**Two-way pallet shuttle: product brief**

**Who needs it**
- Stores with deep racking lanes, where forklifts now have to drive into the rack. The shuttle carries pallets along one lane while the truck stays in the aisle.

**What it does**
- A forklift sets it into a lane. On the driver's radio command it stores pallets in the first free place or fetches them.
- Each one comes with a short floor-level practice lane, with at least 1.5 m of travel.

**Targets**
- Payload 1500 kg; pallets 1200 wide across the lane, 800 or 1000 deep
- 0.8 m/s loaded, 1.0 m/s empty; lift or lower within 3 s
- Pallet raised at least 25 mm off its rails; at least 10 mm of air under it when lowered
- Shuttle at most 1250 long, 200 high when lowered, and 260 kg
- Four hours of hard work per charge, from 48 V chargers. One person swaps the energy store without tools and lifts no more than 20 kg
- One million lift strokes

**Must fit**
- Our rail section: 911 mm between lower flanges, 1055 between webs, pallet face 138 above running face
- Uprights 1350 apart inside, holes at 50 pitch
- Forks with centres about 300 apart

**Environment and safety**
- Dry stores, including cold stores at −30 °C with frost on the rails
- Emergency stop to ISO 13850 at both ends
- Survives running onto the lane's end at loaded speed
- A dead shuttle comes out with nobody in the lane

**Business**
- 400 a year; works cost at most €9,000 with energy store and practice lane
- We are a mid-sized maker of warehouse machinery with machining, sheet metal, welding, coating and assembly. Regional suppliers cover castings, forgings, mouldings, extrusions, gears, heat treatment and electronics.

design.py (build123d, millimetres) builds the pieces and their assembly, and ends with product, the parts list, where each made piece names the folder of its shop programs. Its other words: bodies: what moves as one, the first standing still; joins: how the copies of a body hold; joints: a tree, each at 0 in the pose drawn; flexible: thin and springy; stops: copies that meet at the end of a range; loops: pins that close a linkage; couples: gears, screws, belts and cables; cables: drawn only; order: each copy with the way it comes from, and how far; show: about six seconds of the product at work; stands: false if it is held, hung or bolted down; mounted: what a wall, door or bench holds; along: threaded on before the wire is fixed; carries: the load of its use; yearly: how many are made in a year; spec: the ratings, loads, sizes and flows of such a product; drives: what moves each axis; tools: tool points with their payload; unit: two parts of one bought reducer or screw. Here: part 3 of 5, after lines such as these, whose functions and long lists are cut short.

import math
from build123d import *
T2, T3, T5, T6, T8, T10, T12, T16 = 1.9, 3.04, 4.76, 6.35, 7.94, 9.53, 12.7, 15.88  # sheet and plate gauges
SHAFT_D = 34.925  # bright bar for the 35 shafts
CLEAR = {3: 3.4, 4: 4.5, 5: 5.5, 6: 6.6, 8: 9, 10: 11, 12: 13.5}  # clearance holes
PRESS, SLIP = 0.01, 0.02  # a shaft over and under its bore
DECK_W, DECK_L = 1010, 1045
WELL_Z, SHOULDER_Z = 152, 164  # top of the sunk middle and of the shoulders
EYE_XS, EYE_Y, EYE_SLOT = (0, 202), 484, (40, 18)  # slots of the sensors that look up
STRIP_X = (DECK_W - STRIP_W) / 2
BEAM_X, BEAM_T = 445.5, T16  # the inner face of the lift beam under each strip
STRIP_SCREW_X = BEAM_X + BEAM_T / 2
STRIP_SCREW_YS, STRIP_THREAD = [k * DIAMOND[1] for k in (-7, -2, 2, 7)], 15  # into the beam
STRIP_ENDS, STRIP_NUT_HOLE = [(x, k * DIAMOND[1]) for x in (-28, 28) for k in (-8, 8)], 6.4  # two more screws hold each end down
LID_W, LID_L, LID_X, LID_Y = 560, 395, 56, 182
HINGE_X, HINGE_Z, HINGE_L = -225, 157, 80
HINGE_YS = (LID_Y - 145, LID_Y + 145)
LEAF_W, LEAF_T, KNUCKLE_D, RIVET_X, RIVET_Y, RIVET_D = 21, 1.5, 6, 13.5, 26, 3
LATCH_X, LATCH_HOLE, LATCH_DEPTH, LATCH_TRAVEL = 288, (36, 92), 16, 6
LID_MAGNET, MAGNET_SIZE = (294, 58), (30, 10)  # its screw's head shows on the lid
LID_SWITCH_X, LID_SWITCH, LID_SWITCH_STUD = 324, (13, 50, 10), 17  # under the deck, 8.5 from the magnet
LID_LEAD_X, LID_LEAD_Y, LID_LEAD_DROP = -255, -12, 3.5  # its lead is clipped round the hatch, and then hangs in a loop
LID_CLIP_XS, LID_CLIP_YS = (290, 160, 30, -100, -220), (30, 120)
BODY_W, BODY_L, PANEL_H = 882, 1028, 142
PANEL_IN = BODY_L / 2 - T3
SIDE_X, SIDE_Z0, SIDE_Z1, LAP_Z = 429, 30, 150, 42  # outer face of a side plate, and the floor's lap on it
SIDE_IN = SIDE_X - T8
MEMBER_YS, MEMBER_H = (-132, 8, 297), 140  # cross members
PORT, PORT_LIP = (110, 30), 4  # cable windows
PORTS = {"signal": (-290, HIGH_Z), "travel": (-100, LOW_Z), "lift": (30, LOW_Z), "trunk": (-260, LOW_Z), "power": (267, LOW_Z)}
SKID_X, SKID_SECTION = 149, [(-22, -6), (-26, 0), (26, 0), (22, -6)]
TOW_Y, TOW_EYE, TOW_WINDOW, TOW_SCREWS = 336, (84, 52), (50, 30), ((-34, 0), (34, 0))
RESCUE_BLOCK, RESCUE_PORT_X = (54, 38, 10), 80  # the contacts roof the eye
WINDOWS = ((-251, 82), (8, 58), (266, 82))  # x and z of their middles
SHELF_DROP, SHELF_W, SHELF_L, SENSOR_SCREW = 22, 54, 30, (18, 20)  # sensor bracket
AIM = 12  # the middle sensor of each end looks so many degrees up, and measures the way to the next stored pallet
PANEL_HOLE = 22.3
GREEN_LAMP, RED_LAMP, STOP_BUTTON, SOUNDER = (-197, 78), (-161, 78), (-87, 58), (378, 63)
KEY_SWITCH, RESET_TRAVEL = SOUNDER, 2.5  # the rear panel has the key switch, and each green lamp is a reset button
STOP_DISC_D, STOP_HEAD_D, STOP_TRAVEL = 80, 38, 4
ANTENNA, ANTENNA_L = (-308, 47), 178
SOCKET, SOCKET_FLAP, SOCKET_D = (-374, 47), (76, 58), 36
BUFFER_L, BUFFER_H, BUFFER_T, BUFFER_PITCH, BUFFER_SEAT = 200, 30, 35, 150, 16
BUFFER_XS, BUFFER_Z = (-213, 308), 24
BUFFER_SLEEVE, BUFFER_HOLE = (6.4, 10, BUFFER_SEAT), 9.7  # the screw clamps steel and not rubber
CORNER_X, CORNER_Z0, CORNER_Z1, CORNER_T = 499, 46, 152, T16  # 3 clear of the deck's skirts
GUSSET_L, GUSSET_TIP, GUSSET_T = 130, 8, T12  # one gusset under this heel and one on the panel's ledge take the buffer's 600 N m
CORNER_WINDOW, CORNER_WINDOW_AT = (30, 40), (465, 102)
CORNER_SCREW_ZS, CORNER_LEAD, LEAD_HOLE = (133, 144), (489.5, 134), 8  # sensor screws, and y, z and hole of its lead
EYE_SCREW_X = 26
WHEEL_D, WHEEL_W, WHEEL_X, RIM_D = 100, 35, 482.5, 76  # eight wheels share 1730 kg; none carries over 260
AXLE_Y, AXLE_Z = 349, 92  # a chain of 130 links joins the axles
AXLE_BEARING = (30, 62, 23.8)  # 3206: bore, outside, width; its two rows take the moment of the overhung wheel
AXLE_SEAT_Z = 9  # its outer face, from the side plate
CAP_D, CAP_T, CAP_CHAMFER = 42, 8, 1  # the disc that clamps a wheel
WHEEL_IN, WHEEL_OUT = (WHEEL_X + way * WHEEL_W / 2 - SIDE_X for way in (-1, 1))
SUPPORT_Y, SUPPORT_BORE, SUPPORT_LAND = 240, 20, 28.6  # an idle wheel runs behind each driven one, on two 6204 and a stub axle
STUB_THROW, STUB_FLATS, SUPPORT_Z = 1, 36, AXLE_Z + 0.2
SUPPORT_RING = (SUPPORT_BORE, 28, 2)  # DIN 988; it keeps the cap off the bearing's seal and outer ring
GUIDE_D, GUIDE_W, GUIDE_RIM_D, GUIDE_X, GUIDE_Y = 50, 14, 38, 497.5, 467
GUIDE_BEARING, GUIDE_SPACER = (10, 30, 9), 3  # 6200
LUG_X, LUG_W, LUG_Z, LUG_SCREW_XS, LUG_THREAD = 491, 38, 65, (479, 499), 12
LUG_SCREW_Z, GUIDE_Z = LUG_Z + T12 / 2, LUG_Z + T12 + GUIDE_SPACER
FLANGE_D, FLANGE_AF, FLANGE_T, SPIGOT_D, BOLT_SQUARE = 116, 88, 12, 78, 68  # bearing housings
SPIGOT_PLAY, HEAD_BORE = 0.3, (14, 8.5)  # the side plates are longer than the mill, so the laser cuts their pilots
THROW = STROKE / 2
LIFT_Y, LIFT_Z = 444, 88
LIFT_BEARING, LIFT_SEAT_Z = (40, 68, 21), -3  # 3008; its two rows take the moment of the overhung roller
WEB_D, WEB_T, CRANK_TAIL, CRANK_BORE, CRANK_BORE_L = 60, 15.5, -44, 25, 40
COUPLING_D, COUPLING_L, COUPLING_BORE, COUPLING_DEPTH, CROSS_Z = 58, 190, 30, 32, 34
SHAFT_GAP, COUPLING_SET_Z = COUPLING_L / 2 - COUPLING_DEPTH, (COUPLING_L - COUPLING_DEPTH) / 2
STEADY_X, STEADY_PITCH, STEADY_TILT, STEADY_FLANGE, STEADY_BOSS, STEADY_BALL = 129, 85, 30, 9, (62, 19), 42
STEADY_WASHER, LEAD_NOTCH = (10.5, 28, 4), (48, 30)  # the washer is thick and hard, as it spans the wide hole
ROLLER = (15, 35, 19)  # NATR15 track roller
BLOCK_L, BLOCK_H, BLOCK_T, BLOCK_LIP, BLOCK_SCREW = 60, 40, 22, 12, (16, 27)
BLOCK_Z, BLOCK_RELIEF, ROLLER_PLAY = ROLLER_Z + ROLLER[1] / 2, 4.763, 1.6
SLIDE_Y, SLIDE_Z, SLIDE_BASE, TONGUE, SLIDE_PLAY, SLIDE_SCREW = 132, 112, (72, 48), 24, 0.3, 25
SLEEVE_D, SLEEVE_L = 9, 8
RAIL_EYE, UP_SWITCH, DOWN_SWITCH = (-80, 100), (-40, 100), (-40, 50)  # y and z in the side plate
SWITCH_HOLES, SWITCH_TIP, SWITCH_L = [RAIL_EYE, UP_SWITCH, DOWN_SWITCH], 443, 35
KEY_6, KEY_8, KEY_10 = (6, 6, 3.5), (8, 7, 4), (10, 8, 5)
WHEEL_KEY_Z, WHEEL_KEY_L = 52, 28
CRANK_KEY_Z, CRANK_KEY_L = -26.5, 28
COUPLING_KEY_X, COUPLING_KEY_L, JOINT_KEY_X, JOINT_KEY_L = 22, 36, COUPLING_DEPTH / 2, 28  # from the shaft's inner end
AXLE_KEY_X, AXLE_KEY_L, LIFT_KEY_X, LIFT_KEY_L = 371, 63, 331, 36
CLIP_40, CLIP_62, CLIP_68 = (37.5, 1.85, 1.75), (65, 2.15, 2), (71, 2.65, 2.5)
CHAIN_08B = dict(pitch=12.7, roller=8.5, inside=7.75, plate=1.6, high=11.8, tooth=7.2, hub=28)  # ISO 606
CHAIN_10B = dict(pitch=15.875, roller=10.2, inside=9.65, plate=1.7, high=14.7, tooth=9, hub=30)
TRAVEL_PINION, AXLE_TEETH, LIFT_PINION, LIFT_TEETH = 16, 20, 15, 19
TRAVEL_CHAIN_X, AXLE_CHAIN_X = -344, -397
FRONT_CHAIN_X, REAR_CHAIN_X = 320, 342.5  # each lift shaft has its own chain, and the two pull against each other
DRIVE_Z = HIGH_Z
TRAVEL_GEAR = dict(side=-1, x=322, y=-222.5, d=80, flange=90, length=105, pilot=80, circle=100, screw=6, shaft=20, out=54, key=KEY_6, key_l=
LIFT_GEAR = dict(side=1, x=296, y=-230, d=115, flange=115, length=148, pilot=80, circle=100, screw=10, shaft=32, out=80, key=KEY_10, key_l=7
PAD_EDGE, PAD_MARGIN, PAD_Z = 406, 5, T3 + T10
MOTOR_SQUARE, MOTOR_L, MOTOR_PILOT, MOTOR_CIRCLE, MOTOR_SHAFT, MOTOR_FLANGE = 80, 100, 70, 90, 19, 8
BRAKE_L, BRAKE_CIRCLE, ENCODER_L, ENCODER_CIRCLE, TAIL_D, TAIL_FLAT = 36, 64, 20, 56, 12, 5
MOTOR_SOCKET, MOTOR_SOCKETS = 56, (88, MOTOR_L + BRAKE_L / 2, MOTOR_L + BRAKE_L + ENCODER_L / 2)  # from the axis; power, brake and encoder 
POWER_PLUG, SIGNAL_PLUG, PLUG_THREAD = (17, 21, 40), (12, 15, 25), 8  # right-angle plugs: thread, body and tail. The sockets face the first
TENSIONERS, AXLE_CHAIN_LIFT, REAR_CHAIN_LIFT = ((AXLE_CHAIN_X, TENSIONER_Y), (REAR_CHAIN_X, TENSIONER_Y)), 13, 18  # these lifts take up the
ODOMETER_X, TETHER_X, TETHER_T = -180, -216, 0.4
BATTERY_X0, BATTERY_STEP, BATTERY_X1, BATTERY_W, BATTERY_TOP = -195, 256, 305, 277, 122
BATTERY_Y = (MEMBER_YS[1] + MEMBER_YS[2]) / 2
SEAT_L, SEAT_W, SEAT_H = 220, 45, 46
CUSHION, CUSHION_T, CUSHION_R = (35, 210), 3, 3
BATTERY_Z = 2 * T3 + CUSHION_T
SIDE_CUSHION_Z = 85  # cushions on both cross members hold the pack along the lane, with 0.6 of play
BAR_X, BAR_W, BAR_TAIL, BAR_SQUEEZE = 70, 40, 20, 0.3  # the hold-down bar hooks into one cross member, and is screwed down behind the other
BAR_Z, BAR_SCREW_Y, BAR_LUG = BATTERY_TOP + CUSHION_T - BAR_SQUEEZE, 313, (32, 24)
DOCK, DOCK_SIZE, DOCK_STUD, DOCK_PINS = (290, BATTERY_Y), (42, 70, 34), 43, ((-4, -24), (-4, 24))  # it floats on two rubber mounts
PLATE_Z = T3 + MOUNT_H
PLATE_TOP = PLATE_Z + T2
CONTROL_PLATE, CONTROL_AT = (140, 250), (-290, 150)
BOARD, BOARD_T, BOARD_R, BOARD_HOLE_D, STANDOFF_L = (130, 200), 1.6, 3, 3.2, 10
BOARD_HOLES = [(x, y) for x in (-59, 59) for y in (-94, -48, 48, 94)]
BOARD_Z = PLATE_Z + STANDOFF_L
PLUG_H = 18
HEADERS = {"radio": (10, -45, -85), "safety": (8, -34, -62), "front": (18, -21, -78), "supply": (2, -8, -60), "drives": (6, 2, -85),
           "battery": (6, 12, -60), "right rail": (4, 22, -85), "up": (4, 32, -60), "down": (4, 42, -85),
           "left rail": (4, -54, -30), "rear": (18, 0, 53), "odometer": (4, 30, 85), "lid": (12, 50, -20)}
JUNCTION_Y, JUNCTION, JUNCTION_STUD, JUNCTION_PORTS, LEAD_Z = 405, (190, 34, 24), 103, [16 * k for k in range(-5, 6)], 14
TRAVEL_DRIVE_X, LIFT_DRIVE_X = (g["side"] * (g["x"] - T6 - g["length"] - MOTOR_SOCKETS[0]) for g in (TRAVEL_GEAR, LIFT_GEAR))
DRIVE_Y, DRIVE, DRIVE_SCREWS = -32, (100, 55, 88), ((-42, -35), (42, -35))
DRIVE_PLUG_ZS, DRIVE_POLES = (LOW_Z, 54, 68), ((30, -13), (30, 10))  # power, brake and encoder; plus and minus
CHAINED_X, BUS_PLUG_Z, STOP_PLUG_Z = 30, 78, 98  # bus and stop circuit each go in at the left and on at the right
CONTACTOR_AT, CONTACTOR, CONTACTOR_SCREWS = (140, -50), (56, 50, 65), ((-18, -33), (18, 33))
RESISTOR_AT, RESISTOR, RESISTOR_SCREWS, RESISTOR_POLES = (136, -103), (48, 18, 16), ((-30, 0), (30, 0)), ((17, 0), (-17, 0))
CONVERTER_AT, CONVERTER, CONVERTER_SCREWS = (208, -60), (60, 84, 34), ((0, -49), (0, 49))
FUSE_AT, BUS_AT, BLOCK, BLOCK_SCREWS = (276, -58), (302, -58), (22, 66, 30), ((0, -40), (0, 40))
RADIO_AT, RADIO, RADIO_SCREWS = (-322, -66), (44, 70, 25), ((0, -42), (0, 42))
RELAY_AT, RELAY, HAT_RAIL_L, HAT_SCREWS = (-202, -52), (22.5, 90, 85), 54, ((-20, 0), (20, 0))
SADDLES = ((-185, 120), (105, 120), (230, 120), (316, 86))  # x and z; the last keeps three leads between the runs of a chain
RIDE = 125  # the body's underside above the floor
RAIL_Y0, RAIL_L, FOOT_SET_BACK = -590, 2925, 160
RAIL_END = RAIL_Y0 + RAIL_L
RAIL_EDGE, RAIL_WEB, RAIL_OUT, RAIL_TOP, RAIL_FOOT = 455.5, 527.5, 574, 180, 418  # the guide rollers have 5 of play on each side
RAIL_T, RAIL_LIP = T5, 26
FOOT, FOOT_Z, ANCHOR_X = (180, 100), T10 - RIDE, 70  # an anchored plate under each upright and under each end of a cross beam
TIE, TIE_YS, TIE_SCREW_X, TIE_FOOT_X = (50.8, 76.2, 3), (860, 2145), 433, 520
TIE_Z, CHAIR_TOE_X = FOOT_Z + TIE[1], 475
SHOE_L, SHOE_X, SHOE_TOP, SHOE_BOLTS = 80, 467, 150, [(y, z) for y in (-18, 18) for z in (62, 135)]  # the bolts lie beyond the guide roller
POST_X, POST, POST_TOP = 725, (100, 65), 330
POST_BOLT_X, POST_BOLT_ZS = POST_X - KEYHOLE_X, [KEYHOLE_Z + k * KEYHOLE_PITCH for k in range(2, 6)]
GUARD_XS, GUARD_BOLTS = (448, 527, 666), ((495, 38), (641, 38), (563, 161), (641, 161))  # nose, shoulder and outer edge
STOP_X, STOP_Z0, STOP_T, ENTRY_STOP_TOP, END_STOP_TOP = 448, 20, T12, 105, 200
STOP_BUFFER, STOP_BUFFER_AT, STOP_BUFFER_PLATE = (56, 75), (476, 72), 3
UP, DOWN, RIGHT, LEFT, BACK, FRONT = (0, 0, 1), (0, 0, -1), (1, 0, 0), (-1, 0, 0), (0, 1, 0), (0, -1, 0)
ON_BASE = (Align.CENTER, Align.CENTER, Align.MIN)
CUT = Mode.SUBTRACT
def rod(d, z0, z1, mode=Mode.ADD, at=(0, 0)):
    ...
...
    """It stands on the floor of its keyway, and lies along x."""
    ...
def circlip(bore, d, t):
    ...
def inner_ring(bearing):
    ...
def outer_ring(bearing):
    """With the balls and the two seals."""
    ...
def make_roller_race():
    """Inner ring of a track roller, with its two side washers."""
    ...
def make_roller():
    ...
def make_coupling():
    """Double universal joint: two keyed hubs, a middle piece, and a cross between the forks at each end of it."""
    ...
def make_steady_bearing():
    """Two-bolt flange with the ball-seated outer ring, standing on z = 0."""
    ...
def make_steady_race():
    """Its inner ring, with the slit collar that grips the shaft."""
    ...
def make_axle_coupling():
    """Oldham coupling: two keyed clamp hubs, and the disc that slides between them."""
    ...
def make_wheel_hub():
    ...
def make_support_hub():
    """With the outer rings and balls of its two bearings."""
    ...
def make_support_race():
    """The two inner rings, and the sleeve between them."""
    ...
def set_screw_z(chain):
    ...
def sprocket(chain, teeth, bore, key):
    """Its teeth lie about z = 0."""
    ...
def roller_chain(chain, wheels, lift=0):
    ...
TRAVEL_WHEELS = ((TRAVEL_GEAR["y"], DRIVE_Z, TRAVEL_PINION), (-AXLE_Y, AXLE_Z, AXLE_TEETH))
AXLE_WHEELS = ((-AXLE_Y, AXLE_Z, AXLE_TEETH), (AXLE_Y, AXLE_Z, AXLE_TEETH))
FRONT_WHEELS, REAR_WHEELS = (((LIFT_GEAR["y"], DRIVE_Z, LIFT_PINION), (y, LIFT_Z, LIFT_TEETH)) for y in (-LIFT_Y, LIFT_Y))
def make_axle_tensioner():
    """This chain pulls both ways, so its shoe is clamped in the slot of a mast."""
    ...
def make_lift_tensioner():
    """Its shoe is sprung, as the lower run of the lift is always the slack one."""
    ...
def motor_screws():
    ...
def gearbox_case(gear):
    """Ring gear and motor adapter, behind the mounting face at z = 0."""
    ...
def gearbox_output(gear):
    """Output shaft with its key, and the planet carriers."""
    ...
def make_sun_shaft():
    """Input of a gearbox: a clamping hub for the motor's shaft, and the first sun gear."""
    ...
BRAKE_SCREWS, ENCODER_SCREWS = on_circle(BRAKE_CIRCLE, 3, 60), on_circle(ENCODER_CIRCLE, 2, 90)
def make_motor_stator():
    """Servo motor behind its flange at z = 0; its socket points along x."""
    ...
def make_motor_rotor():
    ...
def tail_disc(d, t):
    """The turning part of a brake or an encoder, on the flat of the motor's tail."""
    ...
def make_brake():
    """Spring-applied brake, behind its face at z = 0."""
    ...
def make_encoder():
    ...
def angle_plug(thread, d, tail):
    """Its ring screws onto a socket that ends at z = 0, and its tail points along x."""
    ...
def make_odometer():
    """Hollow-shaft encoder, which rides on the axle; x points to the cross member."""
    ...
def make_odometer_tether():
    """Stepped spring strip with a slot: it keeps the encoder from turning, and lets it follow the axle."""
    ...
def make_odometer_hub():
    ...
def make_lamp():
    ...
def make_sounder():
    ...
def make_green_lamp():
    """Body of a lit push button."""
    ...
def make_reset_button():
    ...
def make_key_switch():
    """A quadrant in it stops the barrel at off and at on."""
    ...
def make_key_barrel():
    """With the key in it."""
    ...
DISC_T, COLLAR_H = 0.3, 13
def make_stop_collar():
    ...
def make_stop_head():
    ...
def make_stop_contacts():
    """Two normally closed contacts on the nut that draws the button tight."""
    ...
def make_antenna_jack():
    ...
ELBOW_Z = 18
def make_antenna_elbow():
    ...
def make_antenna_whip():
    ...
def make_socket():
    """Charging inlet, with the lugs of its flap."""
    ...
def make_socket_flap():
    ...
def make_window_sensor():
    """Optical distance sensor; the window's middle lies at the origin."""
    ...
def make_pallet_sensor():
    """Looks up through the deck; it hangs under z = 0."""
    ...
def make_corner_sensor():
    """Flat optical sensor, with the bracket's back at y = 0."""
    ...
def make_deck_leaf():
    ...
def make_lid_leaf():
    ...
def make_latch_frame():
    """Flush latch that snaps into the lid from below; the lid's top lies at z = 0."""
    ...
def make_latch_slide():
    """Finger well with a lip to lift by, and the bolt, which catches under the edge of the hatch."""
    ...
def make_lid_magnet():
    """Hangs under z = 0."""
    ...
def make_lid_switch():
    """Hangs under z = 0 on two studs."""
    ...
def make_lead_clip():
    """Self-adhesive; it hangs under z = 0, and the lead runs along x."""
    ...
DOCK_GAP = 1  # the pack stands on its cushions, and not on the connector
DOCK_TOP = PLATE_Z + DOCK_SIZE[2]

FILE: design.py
def make_battery():
    """Managed pack with two sunk handles; one end overhangs its connector."""
    with BuildPart() as pack:
        extrude(rounded((BATTERY_X1 - BATTERY_X0, BATTERY_W), 8, BATTERY_Z, ((BATTERY_X0 + BATTERY_X1) / 2, 0)), BATTERY_TOP - BATTERY_Z)
        chamfer(pack.edges().filter_by(Axis.Z, reverse=True), 3)
        slab((BATTERY_STEP, BATTERY_X1), span(BATTERY_W), (0, DOCK_TOP + DOCK_GAP), CUT)
        for x in (BATTERY_X0 + 70, BATTERY_X1 - 110):
            extrude(rounded((70, 130), 10, BATTERY_TOP, (x, 0)), -34, mode=CUT)
            peg(14, (x, -70, BATTERY_TOP - 9), BACK, 140)
        for x, y in shifted(DOCK, DOCK_PINS):
            peg(8.4, (x, y - BATTERY_Y, DOCK_TOP), UP, 17, CUT)
    return pack.part


def housed(size, screws, radius=3):
    """A box on a foot plate with screw holes, standing on z = 0."""
    with BuildPart() as unit:
        extrude(rounded(size, radius), size[2])
        for x, y in screws:
            slab((min(x, 0) - 6, max(x, 0) + 6), (min(y, 0) - 6, max(y, 0) + 6), (0, 3))
            rod(CLEAR[4], 0, 3, CUT, (x, y))
    return unit.part


def make_dock():
    """Blind-mate battery connector with two guide pins."""
    with BuildPart() as dock:
        add(housed(DOCK_SIZE, DOCK_SCREWS))
        for x, y in DOCK_PINS:
            rod(8, DOCK_SIZE[2], DOCK_SIZE[2] + 10, at=(x, y))
            with Locations((x, y, DOCK_SIZE[2] + 10)):
                Cone(4, 0.5, 5, align=ON_BASE)
    return dock.part


def make_rescue_contacts():
    """Two pads, which look down into a tow eye."""
    with BuildPart() as block:
        add(housed(RESCUE_BLOCK, TOW_SCREWS))
        for x in (-11, 11):
            extrude(rounded((16, 20), 2, 0, (x, 0)), -2)
    return block.part


PLUG_L, POLE_H, TRUNK_PLUG = 12, 6, 17


def make_servo_drive():
    """Its plugs face the motor; plus and minus stand on top."""
    with BuildPart() as drive:
        add(housed(DRIVE, DRIVE_SCREWS))
        for x in range(-42, 14, 7):  # cooling ribs
            slab((x, x + 4), span(DRIVE[1]), (DRIVE[2] - 5, DRIVE[2]), CUT)
        plugs = [(0, z, d) for z, d in zip(DRIVE_PLUG_ZS, (16, 9, 12))] + [(way * CHAINED_X, z, 10) for way in (-1, 1) for z in (BUS_PLUG_Z, STOP_PLUG_Z)]
        for x, z, d in plugs:
            peg(d, (x, 2 - DRIVE[1] / 2, z - PLATE_TOP), FRONT, PLUG_L + 2)
        for p in DRIVE_POLES:
            rod(12, DRIVE[2], DRIVE[2] + POLE_H, at=p)
    return drive.part


CONTACTOR_POLES = ((14, 0), (-14, 7), (-14, -7))  # in, and out to each drive


def make_contactor():
    with BuildPart() as contactor:
        add(housed(CONTACTOR, CONTACTOR_SCREWS, 10))
        for p in CONTACTOR_POLES:
            rod(12, CONTACTOR[2], CONTACTOR[2] + POLE_H, at=p)
        slab(span(14), (-CONTACTOR[1] / 2 - 8, 0), (36, 48))
    return contactor.part


def make_resistor():
    """Bridges the contactor, so that the drives' capacitors are charged before it closes."""
    with BuildPart() as resistor:
        add(housed(RESISTOR, RESISTOR_SCREWS))
        for p in RESISTOR_POLES:
            rod(5, RESISTOR[2], RESISTOR[2] + POLE_H, at=p)
    return resistor.part


def make_converter():
    with BuildPart() as converter:
        add(housed(CONVERTER, CONVERTER_SCREWS))
        for x in range(-23, 23, 7):
            slab((x, x + 4), span(50), (CONVERTER[2] - 8, CONVERTER[2]), CUT)
    return converter.part


FUSE_POLES, BUS_POLES = (-22, -4), (26, 12, -26)  # along y: to contactor and converter; from both drives and converter


def power_block(poles):
    with BuildPart() as block:
        add(housed(BLOCK, BLOCK_SCREWS))
        for y in poles:
            rod(11, BLOCK[2], BLOCK[2] + POLE_H, at=(0, y))
    return block.part


RADIO_JACKS = ((0, -22), (0, 0), (-10, 24))  # two antennas and the data lead


def make_radio():
    with BuildPart() as radio:
        add(housed(RADIO, RADIO_SCREWS))
        for p in RADIO_JACKS:
            rod(8, RADIO[2], RADIO[2] + POLE_H, at=p)
    return radio.part


HAT_H, HAT_W = 7.5, 35


def make_hat_rail():
    """35 mm top-hat rail to EN 60715."""
    with BuildPart() as rail:
        extrude(outline(mirrored([(12.5, 1), (12.5, HAT_H), (HAT_W / 2, HAT_H), (HAT_W / 2, HAT_H - 1), (13.5, HAT_H - 1), (13.5, 0)]), Plane.YZ), HAT_RAIL_L / 2, both=True)
        for p in HAT_SCREWS:
            rod(CLEAR[4], 0, 1, CUT, p)
    return rail.part


def make_safety_relay():
    """Its foot clips over the top-hat rail."""
    edge = HAT_W / 2
    with BuildPart() as relay:
        side = [(edge, HAT_H), (edge, HAT_H - 1), (edge - 0.6, HAT_H - 1), (edge + 0.5, 3), (edge + 1.5, 3), (edge + 1.5, 18), (edge + 3, 18), (edge + 3, 3),
                (RELAY[1] / 2, 3), (RELAY[1] / 2, RELAY[2] - 14), (RELAY[1] / 2 - 16, RELAY[2] - 14), (RELAY[1] / 2 - 16, HAT_H + RELAY[2])]
        extrude(outline(mirrored(side), Plane.YZ), RELAY[0] / 2, both=True)
    return relay.part


def header(ways):
    """A keyed board header with its plug in."""
    with BuildPart() as plug:
        slab(span(8), span(1.5 * ways + 4), (0, 10))
        slab(span(7), span(1.5 * ways + 1), (10, PLUG_H))
        slab((0, 5), span(3), (5, PLUG_H - 3))
    return plug.part


def make_junction_box():
    """M8 ports for the leads of one end, one on top for its rescue contacts, and a right-angle plug for its trunk, which turns either way."""
    with BuildPart() as box:
        add(housed(JUNCTION, ((-JUNCTION_STUD, 0), (JUNCTION_STUD, 0))))
        for x in JUNCTION_PORTS:
            peg(10, (x, 0, LEAD_Z - T3), FRONT, JUNCTION[1] / 2 + PLUG_L)
        rod(10, JUNCTION[2], JUNCTION[2] + PLUG_L, at=(RESCUE_PORT_X, 0))
        peg(TRUNK_PLUG, (0, 0, LEAD_Z - T3), BACK, JUNCTION[1] / 2 + TRUNK_PLUG + 1)
    return box.part


def make_port_grommet():
    with BuildPart() as grommet:
        with BuildSketch(Plane.XY.offset(T5 / 2), Plane.XY.offset(-T5 / 2 - 2)):
            SlotOverall(*(size + 2 * PORT_LIP for size in PORT))
        extrude(amount=2)
        with BuildSketch():
            SlotOverall(*PORT)
        extrude(amount=T5 / 2, both=True)
        with BuildSketch():
            SlotOverall(*(size - 2 * PORT_LIP for size in PORT))
        extrude(amount=T5, both=True, mode=CUT)
    return grommet.part


def make_lead_grommet():
    bore, lip = 4, LEAD_HOLE + 2
    with BuildPart() as grommet:
        revolve(turned([(bore, 1.5), (lip, 1.5), (lip, 0), (LEAD_HOLE, 0), (LEAD_HOLE, -T8), (lip, -T8), (lip, -T8 - 1.5), (bore, -T8 - 1.5)]))
    return grommet.part


def make_saddle():
    """Self-adhesive cable saddle, with its back at y = 0."""
    with BuildPart() as saddle:
        slab(span(16), (0, 10.5), span(39))
        slab(span(16), (1.5, 9), span(35), CUT)
    return saddle.part


# ================================================================ where each copy stands
def at(x, y, z, toward=UP, across=None):
    """A place in the shuttle, whose z points toward that side; round pieces keep their x up."""
    across = across or (RIGHT if toward[2] or toward[1] else UP)
    return Location(Plane((x, y, z + RIDE), x_dir=across, z_dir=toward))


def both_ends(places):
    """The places at the front, then the same turned to the rear."""
    return [turn * p for turn in (Rot(0, 0, 0), Rot(0, 0, 180)) for p in places]


def on(places, *offsets):
    return [p * (offset if isinstance(offset, Location) else Pos(*offset)) for p in places for offset in offsets]


def outside(spots, out=0):
    return [at(x, -BODY_L / 2 - out, z, FRONT) for x, z in spots]


def inside(spots):
    return [at(x, -PANEL_IN, z, BACK) for x, z in spots]


def in_side_plates(spots, out=0):
    return both_ends([at(SIDE_X + out, y, z, RIGHT) for y, z in spots])


def keyed(d, key, z):
    return Location(Plane((d / 2 - key[2], 0, z), x_dir=UP, z_dir=RIGHT))


def set_in(z, bore, key):
    return Location(Plane((bore / 2 + key[1] - key[2] + 8, 0, z), z_dir=RIGHT))


def in_lane(places):
    """The places on the right at the entry, then on the left, then both at the far end."""
    return [at(sx * x, end - sy * y, z, (sx * tx, -sy * ty, tz)) for sy, end in ((-1, RAIL_Y0), (1, RAIL_END)) for sx in (1, -1) for (x, y, z), (tx, ty, tz) in places]


def chain_at(x, wheels):
    return [at(x, *wheels[0][:2], RIGHT, BACK)]


FLIP = Rot(180, 0, 0)
CORNERS = [(1, -1), (-1, -1), (1, 1), (-1, 1)]  # front right, front left, rear right, rear left
AXLES = [at(sx * SIDE_X, sy * AXLE_Y, AXLE_Z, (sx, 0, 0)) for sx, sy in CORNERS]
SUPPORTS = [at(sx * SIDE_X, sy * SUPPORT_Y, SUPPORT_Z, (sx, 0, 0), (0, -sy, 0)) for sx, sy in CORNERS]
WHEELS, SUPPORT_WHEELS = (on(places, (0, 0, WHEEL_X - SIDE_X)) for places in (AXLES, SUPPORTS))
CAPS = on(AXLES, (0, 0, WHEEL_OUT)) + on(SUPPORTS, (0, 0, WHEEL_OUT + SUPPORT_RING[2])) + on(SUPPORTS, Pos(STUB_THROW, 0, -T8) * FLIP)
CRANKS = [at(sx * SIDE_X, sy * LIFT_Y, LIFT_Z, (sx, 0, 0)) for sx, sy in CORNERS]
PINS = on(CRANKS, (-THROW, 0, WEB_T))
COUPLINGS = [at(0, way * LIFT_Y, LIFT_Z, RIGHT) for way in (-1, 1)]
STEADIES = [at(STEADY_X, way * LIFT_Y, LIFT_Z, LEFT, (0, -way * STEADY_BOLTS[1][0], STEADY_BOLTS[1][1] - LIFT_Z)) for way in (-1, 1)]
STEADY_BACKS = on(STEADIES, *(Pos(way * STEADY_PITCH / 2, 0, -T6) * FLIP for way in (-1, 1)))
GUIDES = [at(sx * GUIDE_X, sy * GUIDE_Y, GUIDE_Z) for sx, sy in CORNERS]
GEARS = (TRAVEL_GEAR, LIFT_GEAR)
GEARBOXES = [at(g["side"] * (g["x"] - T6), g["y"], DRIVE_Z, (g["side"], 0, 0)) for g in GEARS]
MOTORS = [at(g["side"] * (g["x"] - T6 - g["length"]), g["y"], DRIVE_Z, (g["side"], 0, 0), BACK) for g in GEARS]
SOCKET_XS = [[g["side"] * (g["x"] - T6 - g["length"] - back) for back in MOTOR_SOCKETS] for g in GEARS]
BRAKES, ENCODERS = on(MOTORS, (0, 0, -MOTOR_L)), on(MOTORS, (0, 0, -MOTOR_L - BRAKE_L))
TRAVEL_PINIONS = [at(TRAVEL_CHAIN_X, TRAVEL_GEAR["y"], DRIVE_Z, LEFT)]
LIFT_PINIONS = [at(FRONT_CHAIN_X, LIFT_GEAR["y"], DRIVE_Z, LEFT), at(REAR_CHAIN_X, LIFT_GEAR["y"], DRIVE_Z, RIGHT)]
AXLE_SPROCKETS = [at(AXLE_CHAIN_X, -AXLE_Y, AXLE_Z, RIGHT), at(AXLE_CHAIN_X, AXLE_Y, AXLE_Z, RIGHT), at(TRAVEL_CHAIN_X, -AXLE_Y, AXLE_Z, LEFT)]
LIFT_SPROCKETS = [at(FRONT_CHAIN_X, -LIFT_Y, LIFT_Z, RIGHT), at(REAR_CHAIN_X, LIFT_Y, LIFT_Z, LEFT)]
AIMS = (0, AIM, 0)
BRACKETS = both_ends([at(x, -PANEL_IN, z) for x, z in WINDOWS])
SENSORS = [place * on_shelf(aim) for place, aim in zip(BRACKETS, AIMS * 2)]
EYES = both_ends([at(x, -EYE_Y, PANEL_H - T3) for x in EYE_XS])
CORNER_BACKS = both_ends([at(way * CORNER_WINDOW_AT[0], CORNER_T - PANEL_IN, 0) for way in (1, -1)])
SWITCHES = in_side_plates([RAIL_EYE]) + in_side_plates([UP_SWITCH, DOWN_SWITCH])[:2]
HINGES = [at(HINGE_X, y, HINGE_Z) for y in HINGE_YS]
LATCH = [at(LATCH_X, LID_Y, WELL_Z + T2)]
RESCUE_BLOCKS = both_ends([at(0, -TOW_Y, T3 + T12)])
SEATS = [at(BATTERY_X0 - 1, BATTERY_Y, T3), at(BATTERY_STEP + 1, BATTERY_Y, T3, UP, LEFT)]
ODOMETER = [at(ODOMETER_X, AXLE_Y, AXLE_Z, LEFT, FRONT)]
GROMMETS = [(0, "travel"), (0, "lift"), (0, "trunk"), (1, "signal"), (1, "power"), (2, "signal"), (2, "trunk"), (2, "power")]

RAILS = [at(0, RAIL_MID, 0), at(0, RAIL_MID, 0, UP, LEFT)]
RAIL_BOLTS = in_lane([((RAIL_WEB, SHOE_L / 2 + y, z), LEFT) for y, z in SHOE_BOLTS])
STOP_BUFFERS = in_lane([((STOP_BUFFER_AT[0], 0, STOP_BUFFER_AT[1]), BACK)])
FEET = [at(x, RAIL_Y0 + POST[1] / 2, -RIDE) for x in (POST_X, -POST_X)] + [at(x, y, -RIDE, UP, BACK) for y in TIE_YS for x in (TIE_FOOT_X, -TIE_FOOT_X)]
GUARDS = [at(0, RAIL_Y0 - STOP_T, 0)]


def headers(ways):
    return [at(CONTROL_AT[0] + x, CONTROL_AT[1] + y, BOARD_Z + BOARD_T) for n, x, y in HEADERS.values() if n == ways]


PLACES = {
    "Floor": [at(0, 0, 0)],
    "Side plate": both_ends([at(SIDE_X, 0, 0)]),
    "Front panel": [at(0, -BODY_L / 2, 0)],
    "Rear panel": [at(0, BODY_L / 2, 0, UP, LEFT)],
    "Cross member": [at(0, y, 0) for y in MEMBER_YS],
    "Right corner": both_ends([at(0, -PANEL_IN, 0)]),
    "Left corner": both_ends([at(0, -PANEL_IN, 0)]),
    "Gusset": [at(sx * SIDE_IN, sy * PANEL_IN, z, (0, 0, -sx * sy), (0, -sy, 0)) for z in (CORNER_Z0 - GUSSET_T / 2, PANEL_H + GUSSET_T / 2) for sx, sy in CORNERS],
    "Front steady plate": [at(STEADY_X, -LIFT_Y, 0)],
    "Rear steady plate": [at(STEADY_X + T6, LIFT_Y, 0, UP, LEFT)],
    "Tow eye": on(RESCUE_BLOCKS, (0, 0, -T12)),
    "Travel pad": [at(0, 0, T3)],
    "Lift pad": [at(0, 0, T3)],
    "Battery seat": SEATS,
    "Battery lug": [at(BAR_X, 0, BAR_Z)],
    "Skid": [at(x, 0, 0) for x in (SKID_X, -SKID_X)],
    "Mount stud": [at(x, y, 0) for x, y in MOUNTS],
    "Floor stud": [at(x, y, 0) for x, y in UNIT_STUDS],
    "Floor nut": [at(x, y, T3 + 3) for x, y in UNIT_STUDS],
    "Panel stud": both_ends(on(outside(PANEL_STUDS), FLIP)),
    "Bracket nut": both_ends(on(inside(PANEL_STUDS), (0, 0, T2))),
    "Clinch nut": both_ends(inside(BUFFER_SCREWS)),
    "Buffer": both_ends(outside([(x, BUFFER_Z) for x in BUFFER_XS])),
    "Buffer sleeve": both_ends(outside(BUFFER_SCREWS)),
    "Buffer washer": both_ends(outside(BUFFER_SCREWS, BUFFER_SEAT)),
    "Buffer screw": both_ends(outside(BUFFER_SCREWS, BUFFER_SEAT + 1.6)),
    "Pane": both_ends(inside(WINDOWS)),
    "Sensor bracket": [place for place, aim in zip(BRACKETS, AIMS * 2) if not aim],
    "Aimed bracket": [place for place, aim in zip(BRACKETS, AIMS * 2) if aim],
    "Window sensor": SENSORS,
    "Sensor screw": on(SENSORS, *(Pos(x, y, -SHELF_DROP - T2) * FLIP for x, y in mirrored([SENSOR_SCREW]))),
    "Pallet sensor": EYES,
    "Pallet sensor screw": on(EYES, (-EYE_SCREW_X, 0, T3), (EYE_SCREW_X, 0, T3)),
    "Corner pane": on(CORNER_BACKS, Pos(0, 0, CORNER_WINDOW_AT[1]) * Rot(-90, 0, 0)),
    "Corner sensor": CORNER_BACKS,
    "Corner screw": on(CORNER_BACKS, *(Pos(0, -CORNER_T, z) * Rot(90, 0, 0) for z in CORNER_SCREW_ZS)),
    "Green lamp": both_ends(outside([GREEN_LAMP])),
    "Reset button": both_ends(outside([GREEN_LAMP])),
    "Red lamp": both_ends(outside([RED_LAMP])),
    "Sounder": outside([SOUNDER]),
    "Key switch": both_ends(outside([KEY_SWITCH]))[1:],
    "Key barrel": both_ends(outside([KEY_SWITCH]))[1:],
    "Panel nut": both_ends(inside([GREEN_LAMP, RED_LAMP])) + inside([SOUNDER]) + both_ends(inside([KEY_SWITCH]))[1:],
    "Stop disc": both_ends(outside([STOP_BUTTON])),
    "Stop collar": both_ends(outside([STOP_BUTTON])),
    "Stop head": both_ends(outside([STOP_BUTTON])),
    "Stop contacts": both_ends(inside([STOP_BUTTON])),
    "Antenna jack": both_ends(outside([ANTENNA])),
    "Antenna nut": both_ends(inside([ANTENNA])),
    "Antenna elbow": both_ends(outside([ANTENNA])),
    "Antenna whip": both_ends(on(outside([ANTENNA], ELBOW_Z), Rot(0, 90, 0))),
    "Socket": both_ends(outside([SOCKET]))[1:],
    "Socket flap": both_ends(outside([SOCKET]))[1:],
    "Socket nut": both_ends(inside([SOCKET]))[1:],
    "Axle housing": AXLES,
    "Crank housing": CRANKS,
    "Housing screw": on(AXLES + CRANKS, *((x, y, FLANGE_T - HEAD_BORE[1]) for x, y in square(BOLT_SQUARE))),
    "Axle bearing outer": on(AXLES, (0, 0, AXLE_SHOULDER)),
    "Axle bearing inner": on(AXLES, (0, 0, AXLE_SHOULDER)),
    "Axle housing circlip": on(AXLES, (0, 0, AXLE_SHOULDER - CLIP_62[2])),
    "Half axle": AXLES,
    "Wheel key": on(AXLES, keyed(*AXLE_KEYS[0][:3])),
    "Wheel spacer": on(AXLES, (0, 0, AXLE_SEAT_Z)),
    "Wheel hub": WHEELS,
    "Tyre": WHEELS,
    "Stub axle": SUPPORTS,
    "Support race": SUPPORT_WHEELS,
    "Support hub": SUPPORT_WHEELS,
    "Support tyre": SUPPORT_WHEELS,
    "Support ring": on(SUPPORTS, (0, 0, WHEEL_OUT)),
    "Wheel cap": CAPS,
    "Wheel screw": on(CAPS, (0, 0, CAP_T)),
    "Crank bearing outer": on(CRANKS, (0, 0, CRANK_CLIP_Z)),
    "Crank bearing inner": on(CRANKS, (0, 0, CRANK_CLIP_Z)),
    "Crank housing circlip": on(CRANKS, (0, 0, CRANK_CLIP_Z - CLIP_68[2])),
    "Crank circlip": on(CRANKS, (0, 0, CRANK_CLIP_Z - CLIP_40[2])),
    "Crank": CRANKS,
    "Lift shaft": CRANKS,
    "Crank key": on(CRANKS, keyed(*LIFT_KEYS[0][:3])),
    "Roller race": PINS,
    "Roller": PINS,
    "Roller washer": on(PINS, (0, 0, ROLLER[2])),
    "Roller screw": on(PINS, (0, 0, ROLLER[2] + 1.6)),
    "Axle coupling": [at(0, way * AXLE_Y, AXLE_Z, RIGHT) for way in (-1, 1)],
    "Coupling": COUPLINGS,
    "Coupling key": on(AXLES, keyed(*AXLE_KEYS[2][:3])),
    "Joint key": on(CRANKS, keyed(*LIFT_KEYS[2][:3])),
    "Steady bearing": STEADIES,
    "Steady race": STEADIES,
    "Steady bolt": on(STEADIES, *((way * STEADY_PITCH / 2, 0, STEADY_FLANGE) for way in (-1, 1))),
    "Steady washer": STEADY_BACKS,
    "Steady nut": on(STEADY_BACKS, (0, 0, STEADY_WASHER[2])),
    "Axle key": on(AXLES[1::2], keyed(*AXLE_KEYS[1][:3])),
    "Lift key": on(CRANKS[::2], keyed(*LIFT_KEYS[1][:3])),
    "Axle sprocket": AXLE_SPROCKETS,
    "Lift sprocket": LIFT_SPROCKETS,
    "Travel pinion": TRAVEL_PINIONS,
    "Lift pinion": LIFT_PINIONS,
    "Set screw": on(AXLE_SPROCKETS, set_in(set_screw_z(CHAIN_08B), SHAFT_D, KEY_10)) + on(LIFT_SPROCKETS, set_in(set_screw_z(CHAIN_10B), SHAFT_D, KEY_10))
    + on(TRAVEL_PINIONS, set_in(set_screw_z(CHAIN_08B), TRAVEL_GEAR["shaft"], KEY_6)) + on(LIFT_PINIONS, set_in(set_screw_z(CHAIN_10B), LIFT_GEAR["shaft"], KEY_10))
    + on(COUPLINGS, *(set_in(way * COUPLING_SET_Z, COUPLING_BORE, KEY_8) for way in (1, -1))),
    "Travel chain": chain_at(TRAVEL_CHAIN_X, TRAVEL_WHEELS),
    "Axle chain": chain_at(AXLE_CHAIN_X, AXLE_WHEELS),
    "Front lift chain": chain_at(FRONT_CHAIN_X, FRONT_WHEELS),
    "Rear lift chain": chain_at(REAR_CHAIN_X, REAR_WHEELS),
    "Axle chain tensioner": [at(*TENSIONERS[0], T3)],
    "Lift chain tensioner": [at(*TENSIONERS[1], T3)],
    "Travel bracket": [at(-TRAVEL_GEAR["x"], TRAVEL_GEAR["y"], PAD_Z, UP, LEFT)],
    "Lift bracket": [at(LIFT_GEAR["x"], LIFT_GEAR["y"], PAD_Z)],
    "Foot washer": [at(x, y, PAD_Z + T6) for g in GEARS for x, y in foot_screws(g)],
    "Foot screw": [at(x, y, PAD_Z + T6 + 1.6) for g in GEARS for x, y in foot_screws(g)],
    "Travel gearbox": GEARBOXES[:1],
    "Travel output": GEARBOXES[:1],
    "Travel sun shaft": MOTORS[:1],
    "Travel gearbox screw": on(GEARBOXES[:1], *((x, y, T6) for x, y in gear_screws(TRAVEL_GEAR))),
    "Lift gearbox": GEARBOXES[1:],
    "Lift output": GEARBOXES[1:],
    "Lift sun shaft": MOTORS[1:],
    "Lift gearbox screw": on(GEARBOXES[1:], *((x, y, T6) for x, y in gear_screws(LIFT_GEAR))),
    "Motor stator": MOTORS,
    "Motor rotor": MOTORS,
    "Motor screw": on(MOTORS, *(Pos(x, y, -MOTOR_FLANGE) * FLIP for x, y in motor_screws())),
    "Brake": BRAKES,
    "Brake disc": on(BRAKES, (0, 0, -10.8)),
    "Brake screw": on(BRAKES, *(Pos(x, y, 5 - BRAKE_L) * FLIP for x, y in BRAKE_SCREWS)),
    "Encoder": ENCODERS,
    "Encoder disc": on(ENCODERS, (0, 0, -11.8)),
    "Encoder screw": on(ENCODERS, *(Pos(x, y, -3) * FLIP for x, y in ENCODER_SCREWS)),
    "Power plug": [at(xs[0], g["y"] + MOTOR_SOCKET, DRIVE_Z, BACK, (g["side"], 0, 0)) for g, xs in zip(GEARS, SOCKET_XS)],
    "Signal plug": [at(x, g["y"] + MOTOR_SOCKET, DRIVE_Z, BACK, DOWN) for g, xs in zip(GEARS, SOCKET_XS) for x in xs[1:]],
    "Odometer": ODOMETER,
    "Odometer hub": ODOMETER,
    "Odometer tether": ODOMETER,
    "Odometer screw": [at(TETHER_X, MEMBER_YS[2] - T5 / 2, AXLE_Z, FRONT)],
    "Odometer nut": [at(TETHER_X, MEMBER_YS[2] + T5 / 2 + TETHER_T, AXLE_Z, BACK)],
    "Guide spacer": on(GUIDES, (0, 0, -GUIDE_SPACER)),
    "Guide bearing inner": GUIDES,
    "Guide bearing outer": GUIDES,
    "Guide hub": on(GUIDES, (0, 0, GUIDE_BEARING[2] / 2)),
    "Guide tyre": on(GUIDES, (0, 0, GUIDE_BEARING[2] / 2)),
    "Guide screw": on(GUIDES, (0, 0, GUIDE_BEARING[2])),
    "Guide lug": [at(sx * GUIDE_X, sy * (PANEL_IN - CORNER_T), LUG_SCREW_Z, (0, 0, -sx * sy), (sx, 0, 0)) for sx, sy in CORNERS],
    "Lug screw": [at(sx * x, sy * PANEL_IN, LUG_SCREW_Z, (0, sy, 0)) for sx, sy in CORNERS for x in LUG_SCREW_XS],
    "Slide": both_ends([at(SIDE_X, y, SLIDE_Z, RIGHT, BACK) for y in (-SLIDE_Y, SLIDE_Y)]),
    "Slide screw": in_side_plates(SLIDE_SCREWS, SLEEVE_L),
    "Slide sleeve": in_side_plates(SLIDE_SCREWS),
    "Lift beam": both_ends([at(BEAM_X, 0, 0)]),
    "Track block": both_ends([at(BEAM_X, y, BLOCK_Z, RIGHT, BACK) for y in (-LIFT_Y, LIFT_Y)]),
    "Block screw": in_side_plates(BLOCK_HOLES, BEAM_X + BLOCK_T - SIDE_X),
    "Deck": [at(0, 0, 0)],
    "Fascia": both_ends([at(0, -DECK_L / 2, 0)]),
    "Tread strip": both_ends([at(STRIP_X, 0, SHOULDER_Z)]),
    "Strip screw": both_ends([at(STRIP_SCREW_X, y, SHOULDER_Z + T5) for y in STRIP_SCREW_YS]),
    "Strip end screw": [at(x, y, SHOULDER_Z + T5) for x, y in STRIP_NUTS],
    "Strip nut": [at(x, y, SHOULDER_Z - T3, DOWN) for x, y in STRIP_NUTS],
    "Lid": [at(LID_X, LID_Y, WELL_Z)],
    "Deck leaf": HINGES,
    "Lid leaf": HINGES,
    "Deck rivet": [at(HINGE_X - RIVET_X, y, WELL_Z + LEAF_T) for y in HINGE_RIVETS],
    "Lid rivet": [at(HINGE_X + RIVET_X, y, WELL_Z + T2 + LEAF_T) for y in HINGE_RIVETS],
    "Latch frame": LATCH,
    "Latch slide": LATCH,
    "Lid magnet": [at(*LID_MAGNET, WELL_Z)],
    "Magnet screw": [at(*LID_MAGNET, WELL_Z + T2)],
    "Lid switch": [at(LID_SWITCH_X, LID_MAGNET[1], WELL_Z - T3)],
    "Deck stud": [at(x, y, WELL_Z, DOWN) for x, y in LID_SWITCH_STUDS],
    "Deck nut": [at(x, y, WELL_Z - T3 - LID_SWITCH[2], DOWN) for x, y in LID_SWITCH_STUDS],
    "Lead clip": [at(x, LID_LEAD_Y, WELL_Z - T3) for x in LID_CLIP_XS] + [at(LID_LEAD_X, y, WELL_Z - T3, UP, BACK) for y in LID_CLIP_YS],
    "Rail sensor": on(SWITCHES[:2], (0, 0, SWITCH_TIP - SIDE_X - SWITCH_L)),
    "Lift switch": on(SWITCHES[2:], (0, 0, SWITCH_TIP - SIDE_X - SWITCH_L)),
    "Switch nut": on(SWITCHES, Pos(0, 0, -T8) * FLIP),
    "Cushion": on(SEATS, (SEAT_W / 2 + 3, 0, T3)) + [at(BAR_X, y + way * T5 / 2, SIDE_CUSHION_Z, (0, way, 0), UP) for y, way in zip(MEMBER_YS[1:], (1, -1))]
    + [at(BAR_X, BATTERY_Y, BAR_Z - CUSHION_T)],
    "Battery": [at(0, BATTERY_Y, 0)],
    "Battery bar": [at(BAR_X, 0, BAR_Z)],
    "Thumb screw": [at(BAR_X, BAR_SCREW_Y, BAR_Z + T5)],
    "Battery dock": [at(*DOCK, PLATE_Z)],
    "Dock screw": [at(x, y, PLATE_Z + 3) for x, y in shifted(DOCK, DOCK_SCREWS)],
    "Rubber mount": [at(x, y, T3) for x, y in MOUNTS],
    "Plate screw": [at(x, y, PLATE_TOP) for x, y in PLATE_MOUNTS],
    "Power plate": [at(0, 0, PLATE_Z)],
    "Unit nut": [at(x, y, PLATE_Z, DOWN) for x, y in UNIT_SCREWS + RELAY_SCREWS],
    "Servo drive": [at(x, DRIVE_Y, PLATE_TOP) for x in (TRAVEL_DRIVE_X, LIFT_DRIVE_X)],
    "Contactor": [at(*CONTACTOR_AT, PLATE_TOP)],
    "Precharge resistor": [at(*RESISTOR_AT, PLATE_TOP)],
    "Converter": [at(*CONVERTER_AT, PLATE_TOP)],
    "Fuse holder": [at(*FUSE_AT, PLATE_TOP)],
    "Minus block": [at(*BUS_AT, PLATE_TOP)],
    "Radio": [at(*RADIO_AT, PLATE_TOP)],
    "Unit screw": [at(x, y, PLATE_TOP + 3) for x, y in UNIT_SCREWS] + [at(x, y, PLATE_TOP + 1) for x, y in RELAY_SCREWS],
    "Hat rail": [at(*RELAY_AT, PLATE_TOP)],
    "Safety relay": [at(*RELAY_AT, PLATE_TOP)],
    "Control plate": [at(*CONTROL_AT, PLATE_Z)],
    "Standoff": [at(x, y, PLATE_Z) for x, y in shifted(CONTROL_AT, BOARD_HOLES)],
    "Control board": [at(*CONTROL_AT, BOARD_Z)],
    "Board screw": [at(x, y, BOARD_Z + BOARD_T) for x, y in shifted(CONTROL_AT, BOARD_HOLES)],
    "Supply header": headers(2),
    "Small header": headers(4),
    "Bus header": headers(6),
    "Safety header": headers(8),
    "Radio header": headers(10),
    "Lid header": headers(12),
    "Trunk header": headers(18),
    "Junction box": both_ends([at(0, -JUNCTION_Y, T3)]),
    "Rescue contacts": RESCUE_BLOCKS,
    "Rescue screw": on(RESCUE_BLOCKS, *((x, y, 3) for x, y in TOW_SCREWS)),
    "Port grommet": [at(PORTS[port][0], MEMBER_YS[k], PORTS[port][1], FRONT) for k, port in GROMMETS],
    "Lead grommet": in_side_plates(mirrored([CORNER_LEAD])),
    "Cable saddle": [at(x, MEMBER_YS[0] + T5 / 2, z) for x, z in SADDLES],
    "Tie": [at(0, y, TIE_Z - TIE[1] / 2) for y in TIE_YS],
    "Rail chair": [at(0, y + side * (TIE[0] + T6) / 2, 0, UP, way) for y in TIE_YS for way in (RIGHT, LEFT) for side in (-1, 1)],
    "Rail": RAILS,
    "Tie stud": [at(x, y, TIE_Z) for y in TIE_YS for x in (-TIE_SCREW_X, TIE_SCREW_X)],
    "Tie nut": [at(x, y, TIE_Z + RAIL_T) for y in TIE_YS for x in (-TIE_SCREW_X, TIE_SCREW_X)],
    "Foot plate": FEET,
    "Floor anchor": on(FEET, (-ANCHOR_X, 0, 0), (ANCHOR_X, 0, 0)),
    "Post": [at(x, RAIL_Y0, 0) for x in (POST_X, -POST_X)],
    "Right entry": [at(0, RAIL_Y0, 0)],
    "Left entry": [at(0, RAIL_Y0, 0)],
    "End stop": [at(0, RAIL_END + STOP_T / 2, 0, UP, way) for way in (RIGHT, LEFT)],
    "Rail shoe": [at(0, y, 0, UP, way) for y in (RAIL_Y0 + SHOE_L / 2, RAIL_END - SHOE_L / 2) for way in (RIGHT, LEFT)],
    "Rail bolt": RAIL_BOLTS,
    "Rail nut": on(RAIL_BOLTS, Pos(0, 0, -RAIL_T - T6) * FLIP),
    "Stop buffer": STOP_BUFFERS,
    "Stop buffer plate": STOP_BUFFERS,
    "Right guard": GUARDS,
    "Left guard": GUARDS,
    "Right wing": on(GUARDS, (0, -T3, 0)),
    "Left wing": on(GUARDS, (0, -T3, 0)),
    "Guard bolt": [at(x, RAIL_Y0 - STOP_T - T3, z, FRONT) for x, z in mirrored(GUARD_BOLTS)],
    "Post bolt": [at(way * POST_BOLT_X, RAIL_Y0 - STOP_T, z, FRONT) for way in (1, -1) for z in POST_BOLT_ZS],
    "Post nut": [at(way * POST_BOLT_X, RAIL_Y0 + T3, z, BACK) for way in (1, -1) for z in POST_BOLT_ZS],
}


def copies(name, piece):
    return [place * piece for place in PLACES[name]]


if __name__ == "__main__":
    assembly = Compound(children=[
        *copies("Floor", make_floor()),  # Floor
        *copies("Side plate", make_side_plate()),  # Side plate
        *copies("Front panel", make_front_panel()),  # Front panel
        *copies("Rear panel", make_rear_panel()),  # Rear panel
        *copies("Cross member", make_cross_member()),  # Cross member
        *copies("Right corner", make_right_corner()),  # Right corner
        *copies("Left corner", make_left_corner()),  # Left corner
        *copies("Gusset", make_gusset()),  # Gusset
        *copies("Front steady plate", make_front_steady_plate()),  # Front steady plate
        *copies("Rear steady plate", make_rear_steady_plate()),  # Rear steady plate
        *copies("Tow eye", make_tow_eye()),  # Tow eye
        *copies("Travel pad", make_travel_pad()),  # Travel pad
        *copies("Lift pad", make_lift_pad()),  # Lift pad
        *copies("Battery seat", make_battery_seat()),  # Battery seat
        *copies("Battery lug", make_battery_lug()),  # Battery lug
        *copies("Skid", make_skid()),  # Skid
        *copies("Mount stud", ring(0, 4, 8)),  # Mount stud
        *copies("Floor stud", ring(0, 4, 12)),  # Floor stud
        *copies("Floor nut", lock_nut(4, 5)),  # Floor nut
        *copies("Panel stud", ring(0, 4, 12)),  # Panel stud
        *copies("Bracket nut", lock_nut(4, 5)),  # Bracket nut
        *copies("Clinch nut", clinch_nut(6, 8.7, 11, 4)),  # Clinch nut
        *copies("Buffer", make_buffer()),  # Buffer
        *copies("Buffer sleeve", ring(*BUFFER_SLEEVE)),  # Buffer sleeve
        *copies("Buffer washer", ring(6.4, 12, 1.6)),  # Buffer washer
        *copies("Buffer screw", cap_screw(6, 25)),  # Buffer screw
        *copies("Pane", make_pane()),  # Pane
        *copies("Sensor bracket", make_sensor_bracket()),  # Sensor bracket
        *copies("Aimed bracket", make_aimed_bracket()),  # Aimed bracket
        *copies("Window sensor", make_window_sensor()),  # Window sensor
        *copies("Sensor screw", pan_screw(4, 8)),  # Sensor screw
        *copies("Pallet sensor", make_pallet_sensor()),  # Pallet sensor
        *copies("Pallet sensor screw", pan_screw(3, 8)),  # Pallet sensor screw
        *copies("Corner pane", make_corner_pane()),  # Corner pane
        *copies("Corner sensor", make_corner_sensor()),  # Corner sensor
        *copies("Corner screw", button_screw(5, 25)),  # Corner screw
        *copies("Green lamp", make_green_lamp()),  # Green lamp
        *copies("Reset button", make_reset_button()),  # Reset button
        *copies("Red lamp", make_lamp()),  # Red lamp
        *copies("Sounder", make_sounder()),  # Sounder
        *copies("Key switch", make_key_switch()),  # Key switch
        *copies("Key barrel", make_key_barrel()),  # Key barrel
        *copies("Panel nut", nut(22, 6, 27)),  # Panel nut
        *copies("Stop disc", ring(PANEL_HOLE, STOP_DISC_D, DISC_T)),  # Stop disc
        *copies("Stop collar", make_stop_collar()),  # Stop collar
        *copies("Stop head", make_stop_head()),  # Stop head
        *copies("Stop contacts", make_stop_contacts()),  # Stop contacts
        *copies("Antenna jack", make_antenna_jack()),  # Antenna jack
        *copies("Antenna nut", nut(6, 3.2)),  # Antenna nut
        *copies("Antenna elbow", make_antenna_elbow()),  # Antenna elbow
        *copies("Antenna whip", make_antenna_whip()),  # Antenna whip
        *copies("Socket", make_socket()),  # Socket
        *copies("Socket flap", make_socket_flap()),  # Socket flap
        *copies("Socket nut", nut(SOCKET_D, 6, 41)),  # Socket nut
        *copies("Axle housing", make_axle_housing()),  # Axle housing
        *copies("Crank housing", make_crank_housing()),  # Crank housing
        *copies("Housing screw", cap_screw(8, 12)),  # Housing screw
        *copies("Axle bearing outer", outer_ring(AXLE_BEARING)),  # Axle bearing outer
        *copies("Axle bearing inner", inner_ring(AXLE_BEARING)),  # Axle bearing inner
        *copies("Axle housing circlip", circlip(56, CLIP_62[0], CLIP_62[2])),  # Axle housing circlip
        *copies("Half axle", make_half_axle()),  # Half axle

        *copies("Wheel key", parallel_key(KEY_8, WHEEL_KEY_L)),  # Wheel key
        *copies("Wheel spacer", make_wheel_spacer()),  # Wheel spacer
        *copies("Wheel hub", make_wheel_hub()),  # Wheel hub
        *copies("Tyre", tyre(RIM_D, WHEEL_D, WHEEL_W, 1.5)),  # Tyre
        *copies("Stub axle", make_stub_axle()),  # Stub axle
        *copies("Support race", make_support_race()),  # Support race
        *copies("Support hub", make_support_hub()),  # Support hub
        *copies("Support tyre", tyre(RIM_D, WHEEL_D, WHEEL_W, 1.5)),  # Support tyre
        *copies("Support ring", ring(*SUPPORT_RING)),  # Support ring
        *copies("Wheel cap", make_wheel_cap()),  # Wheel cap
        *copies("Wheel screw", sunk_screw(10, 30)),  # Wheel screw
        *copies("Crank bearing outer", outer_ring(LIFT_BEARING)),  # Crank bearing outer
        *copies("Crank bearing inner", inner_ring(LIFT_BEARING)),  # Crank bearing inner
        *copies("Crank housing circlip", circlip(61, CLIP_68[0], CLIP_68[2])),  # Crank housing circlip
        *copies("Crank circlip", circlip(CLIP_40[0], 47, CLIP_40[2])),  # Crank circlip
        *copies("Crank", make_crank()),  # Crank
        *copies("Lift shaft", make_lift_shaft()),  # Lift shaft
        *copies("Crank key", parallel_key(KEY_8, CRANK_KEY_L)),  # Crank key
        *copies("Roller race", make_roller_race()),  # Roller race
        *copies("Roller", make_roller()),  # Roller
        *copies("Roller washer", ring(6.4, 18, 1.6)),  # Roller washer
        *copies("Roller screw", button_screw(6, 12)),  # Roller screw
        *copies("Axle coupling", make_axle_coupling()),  # Axle coupling
        *copies("Coupling", make_coupling()),  # Coupling
        *copies("Coupling key", parallel_key(KEY_10, COUPLING_KEY_L)),  # Coupling key
        *copies("Joint key", parallel_key(KEY_8, JOINT_KEY_L)),  # Joint key
        *copies("Steady bearing", make_steady_bearing()),  # Steady bearing
        *copies("Steady race", make_steady_race()),  # Steady race
        *copies("Steady bolt", cap_screw(10, 35)),  # Steady bolt
        *copies("Steady washer", ring(*STEADY_WASHER)),  # Steady washer
        *copies("Steady nut", lock_nut(10, 11.4)),  # Steady nut
        *copies("Axle key", parallel_key(KEY_10, AXLE_KEY_L)),  # Axle key
        *copies("Lift key", parallel_key(KEY_10, LIFT_KEY_L)),  # Lift key
        *copies("Axle sprocket", sprocket(CHAIN_08B, AXLE_TEETH, SHAFT_D + SLIP, KEY_10)),  # Axle sprocket
        *copies("Lift sprocket", sprocket(CHAIN_10B, LIFT_TEETH, SHAFT_D + SLIP, KEY_10)),  # Lift sprocket
        *copies("Travel pinion", sprocket(CHAIN_08B, TRAVEL_PINION, TRAVEL_GEAR["shaft"] + SLIP, KEY_6)),  # Travel pinion
        *copies("Lift pinion", sprocket(CHAIN_10B, LIFT_PINION, LIFT_GEAR["shaft"] + SLIP, KEY_10)),  # Lift pinion
        *copies("Set screw", set_screw(6, 8)),  # Set screw
        *copies("Travel chain", roller_chain(CHAIN_08B, TRAVEL_WHEELS)),  # Travel chain
        *copies("Axle chain", roller_chain(CHAIN_08B, AXLE_WHEELS, AXLE_CHAIN_LIFT)),  # Axle chain
        *copies("Front lift chain", roller_chain(CHAIN_10B, FRONT_WHEELS)),  # Front lift chain
        *copies("Rear lift chain", roller_chain(CHAIN_10B, REAR_WHEELS, REAR_CHAIN_LIFT)),  # Rear lift chain
        *copies("Axle chain tensioner", make_axle_tensioner()),  # Axle chain tensioner
        *copies("Lift chain tensioner", make_lift_tensioner()),  # Lift chain tensioner
        *copies("Travel bracket", make_travel_bracket()),  # Travel bracket
        *copies("Lift bracket", make_lift_bracket()),  # Lift bracket
        *copies("Foot washer", ring(8.4, 16, 1.6)),  # Foot washer
        *copies("Foot screw", cap_screw(8, 16)),  # Foot screw
        *copies("Travel gearbox", gearbox_case(TRAVEL_GEAR)),  # Travel gearbox
        *copies("Travel output", gearbox_output(TRAVEL_GEAR)),  # Travel output
        *copies("Travel sun shaft", make_sun_shaft()),  # Travel sun shaft
        *copies("Travel gearbox screw", cap_screw(6, 20)),  # Travel gearbox screw
        *copies("Lift gearbox", gearbox_case(LIFT_GEAR)),  # Lift gearbox
        *copies("Lift output", gearbox_output(LIFT_GEAR)),  # Lift output
        *copies("Lift sun shaft", make_sun_shaft()),  # Lift sun shaft
        *copies("Lift gearbox screw", cap_screw(10, 25)),  # Lift gearbox screw
        *copies("Motor stator", make_motor_stator()),  # Motor stator
        *copies("Motor rotor", make_motor_rotor()),  # Motor rotor
        *copies("Motor screw", cap_screw(6, 20)),  # Motor screw
        *copies("Brake", make_brake()),  # Brake
        *copies("Brake disc", tail_disc(52, 6.6)),  # Brake disc
        *copies("Brake screw", cap_screw(4, 40)),  # Brake screw
        *copies("Encoder", make_encoder()),  # Encoder
        *copies("Encoder disc", tail_disc(35, 5.6)),  # Encoder disc
        *copies("Encoder screw", pan_screw(3, 8)),  # Encoder screw
        *copies("Power plug", angle_plug(*POWER_PLUG)),  # Power plug
        *copies("Signal plug", angle_plug(*SIGNAL_PLUG)),  # Signal plug
        *copies("Odometer", make_odometer()),  # Odometer
        *copies("Odometer hub", make_odometer_hub()),  # Odometer hub
        *copies("Odometer tether", make_odometer_tether()),  # Odometer tether
        *copies("Odometer screw", cap_screw(5, 16)),  # Odometer screw
        *copies("Odometer nut", lock_nut(5, 6.2)),  # Odometer nut
        *copies("Guide spacer", make_guide_spacer()),  # Guide spacer
        *copies("Guide bearing inner", inner_ring(GUIDE_BEARING)),  # Guide bearing inner
        *copies("Guide bearing outer", outer_ring(GUIDE_BEARING)),  # Guide bearing outer
        *copies("Guide hub", make_guide_hub()),  # Guide hub
        *copies("Guide tyre", make_guide_tyre()),  # Guide tyre
        *copies("Guide screw", cap_screw(10, 25)),  # Guide screw
        *copies("Guide lug", make_guide_lug()),  # Guide lug
        *copies("Lug screw", sunk_screw(5, 25)),  # Lug screw
        *copies("Slide", make_slide()),  # Slide
        *copies("Slide screw", cap_screw(6, 16)),  # Slide screw
        *copies("Slide sleeve", make_slide_sleeve()),  # Slide sleeve
        *copies("Lift beam", make_lift_beam()),  # Lift beam
        *copies("Track block", make_track_block()),  # Track block
        *copies("Block screw", cap_screw(6, 20)),  # Block screw
        *copies("Deck", make_deck()),  # Deck
        *copies("Fascia", make_fascia()),  # Fascia
        *copies("Tread strip", make_tread_strip()),  # Tread strip
        *copies("Strip screw", sunk_screw(5, 20)),  # Strip screw
        *copies("Strip end screw", sunk_screw(5, 12)),  # Strip end screw
        *copies("Strip nut", clinch_nut(5, STRIP_NUT_HOLE, 8.7, 2)),  # Strip nut
        *copies("Lid", make_lid()),  # Lid
        *copies("Deck leaf", make_deck_leaf()),  # Deck leaf
        *copies("Lid leaf", make_lid_leaf()),  # Lid leaf
        *copies("Deck rivet", rivet(LEAF_T + T3)),  # Deck rivet
        *copies("Lid rivet", rivet(LEAF_T + T2)),  # Lid rivet
        *copies("Latch frame", make_latch_frame()),  # Latch frame
        *copies("Latch slide", make_latch_slide()),  # Latch slide
        *copies("Lid magnet", make_lid_magnet()),  # Lid magnet
        *copies("Magnet screw", button_screw(4, 8)),  # Magnet screw
        *copies("Lid switch", make_lid_switch()),  # Lid switch
        *copies("Deck stud", ring(0, 4, 20)),  # Deck stud
        *copies("Deck nut", lock_nut(4, 5)),  # Deck nut
        *copies("Lead clip", make_lead_clip()),  # Lead clip
        *copies("Rail sensor", ring(0, 12, SWITCH_L)),  # Rail sensor
        *copies("Lift switch", ring(0, 12, SWITCH_L)),  # Lift switch
        *copies("Switch nut", nut(12, 6)),  # Switch nut
        *copies("Cushion", make_cushion()),  # Cushion
        *copies("Battery", make_battery()),  # Battery
        *copies("Battery bar", make_battery_bar()),  # Battery bar
        *copies("Thumb screw", make_thumb_screw()),  # Thumb screw
        *copies("Battery dock", make_dock()),  # Battery dock
        *copies("Dock screw", pan_screw(4, 8)),  # Dock screw
        *copies("Rubber mount", make_rubber_mount()),  # Rubber mount
        *copies("Plate screw", pan_screw(4, 6)),  # Plate screw
        *copies("Power plate", make_power_plate()),  # Power plate
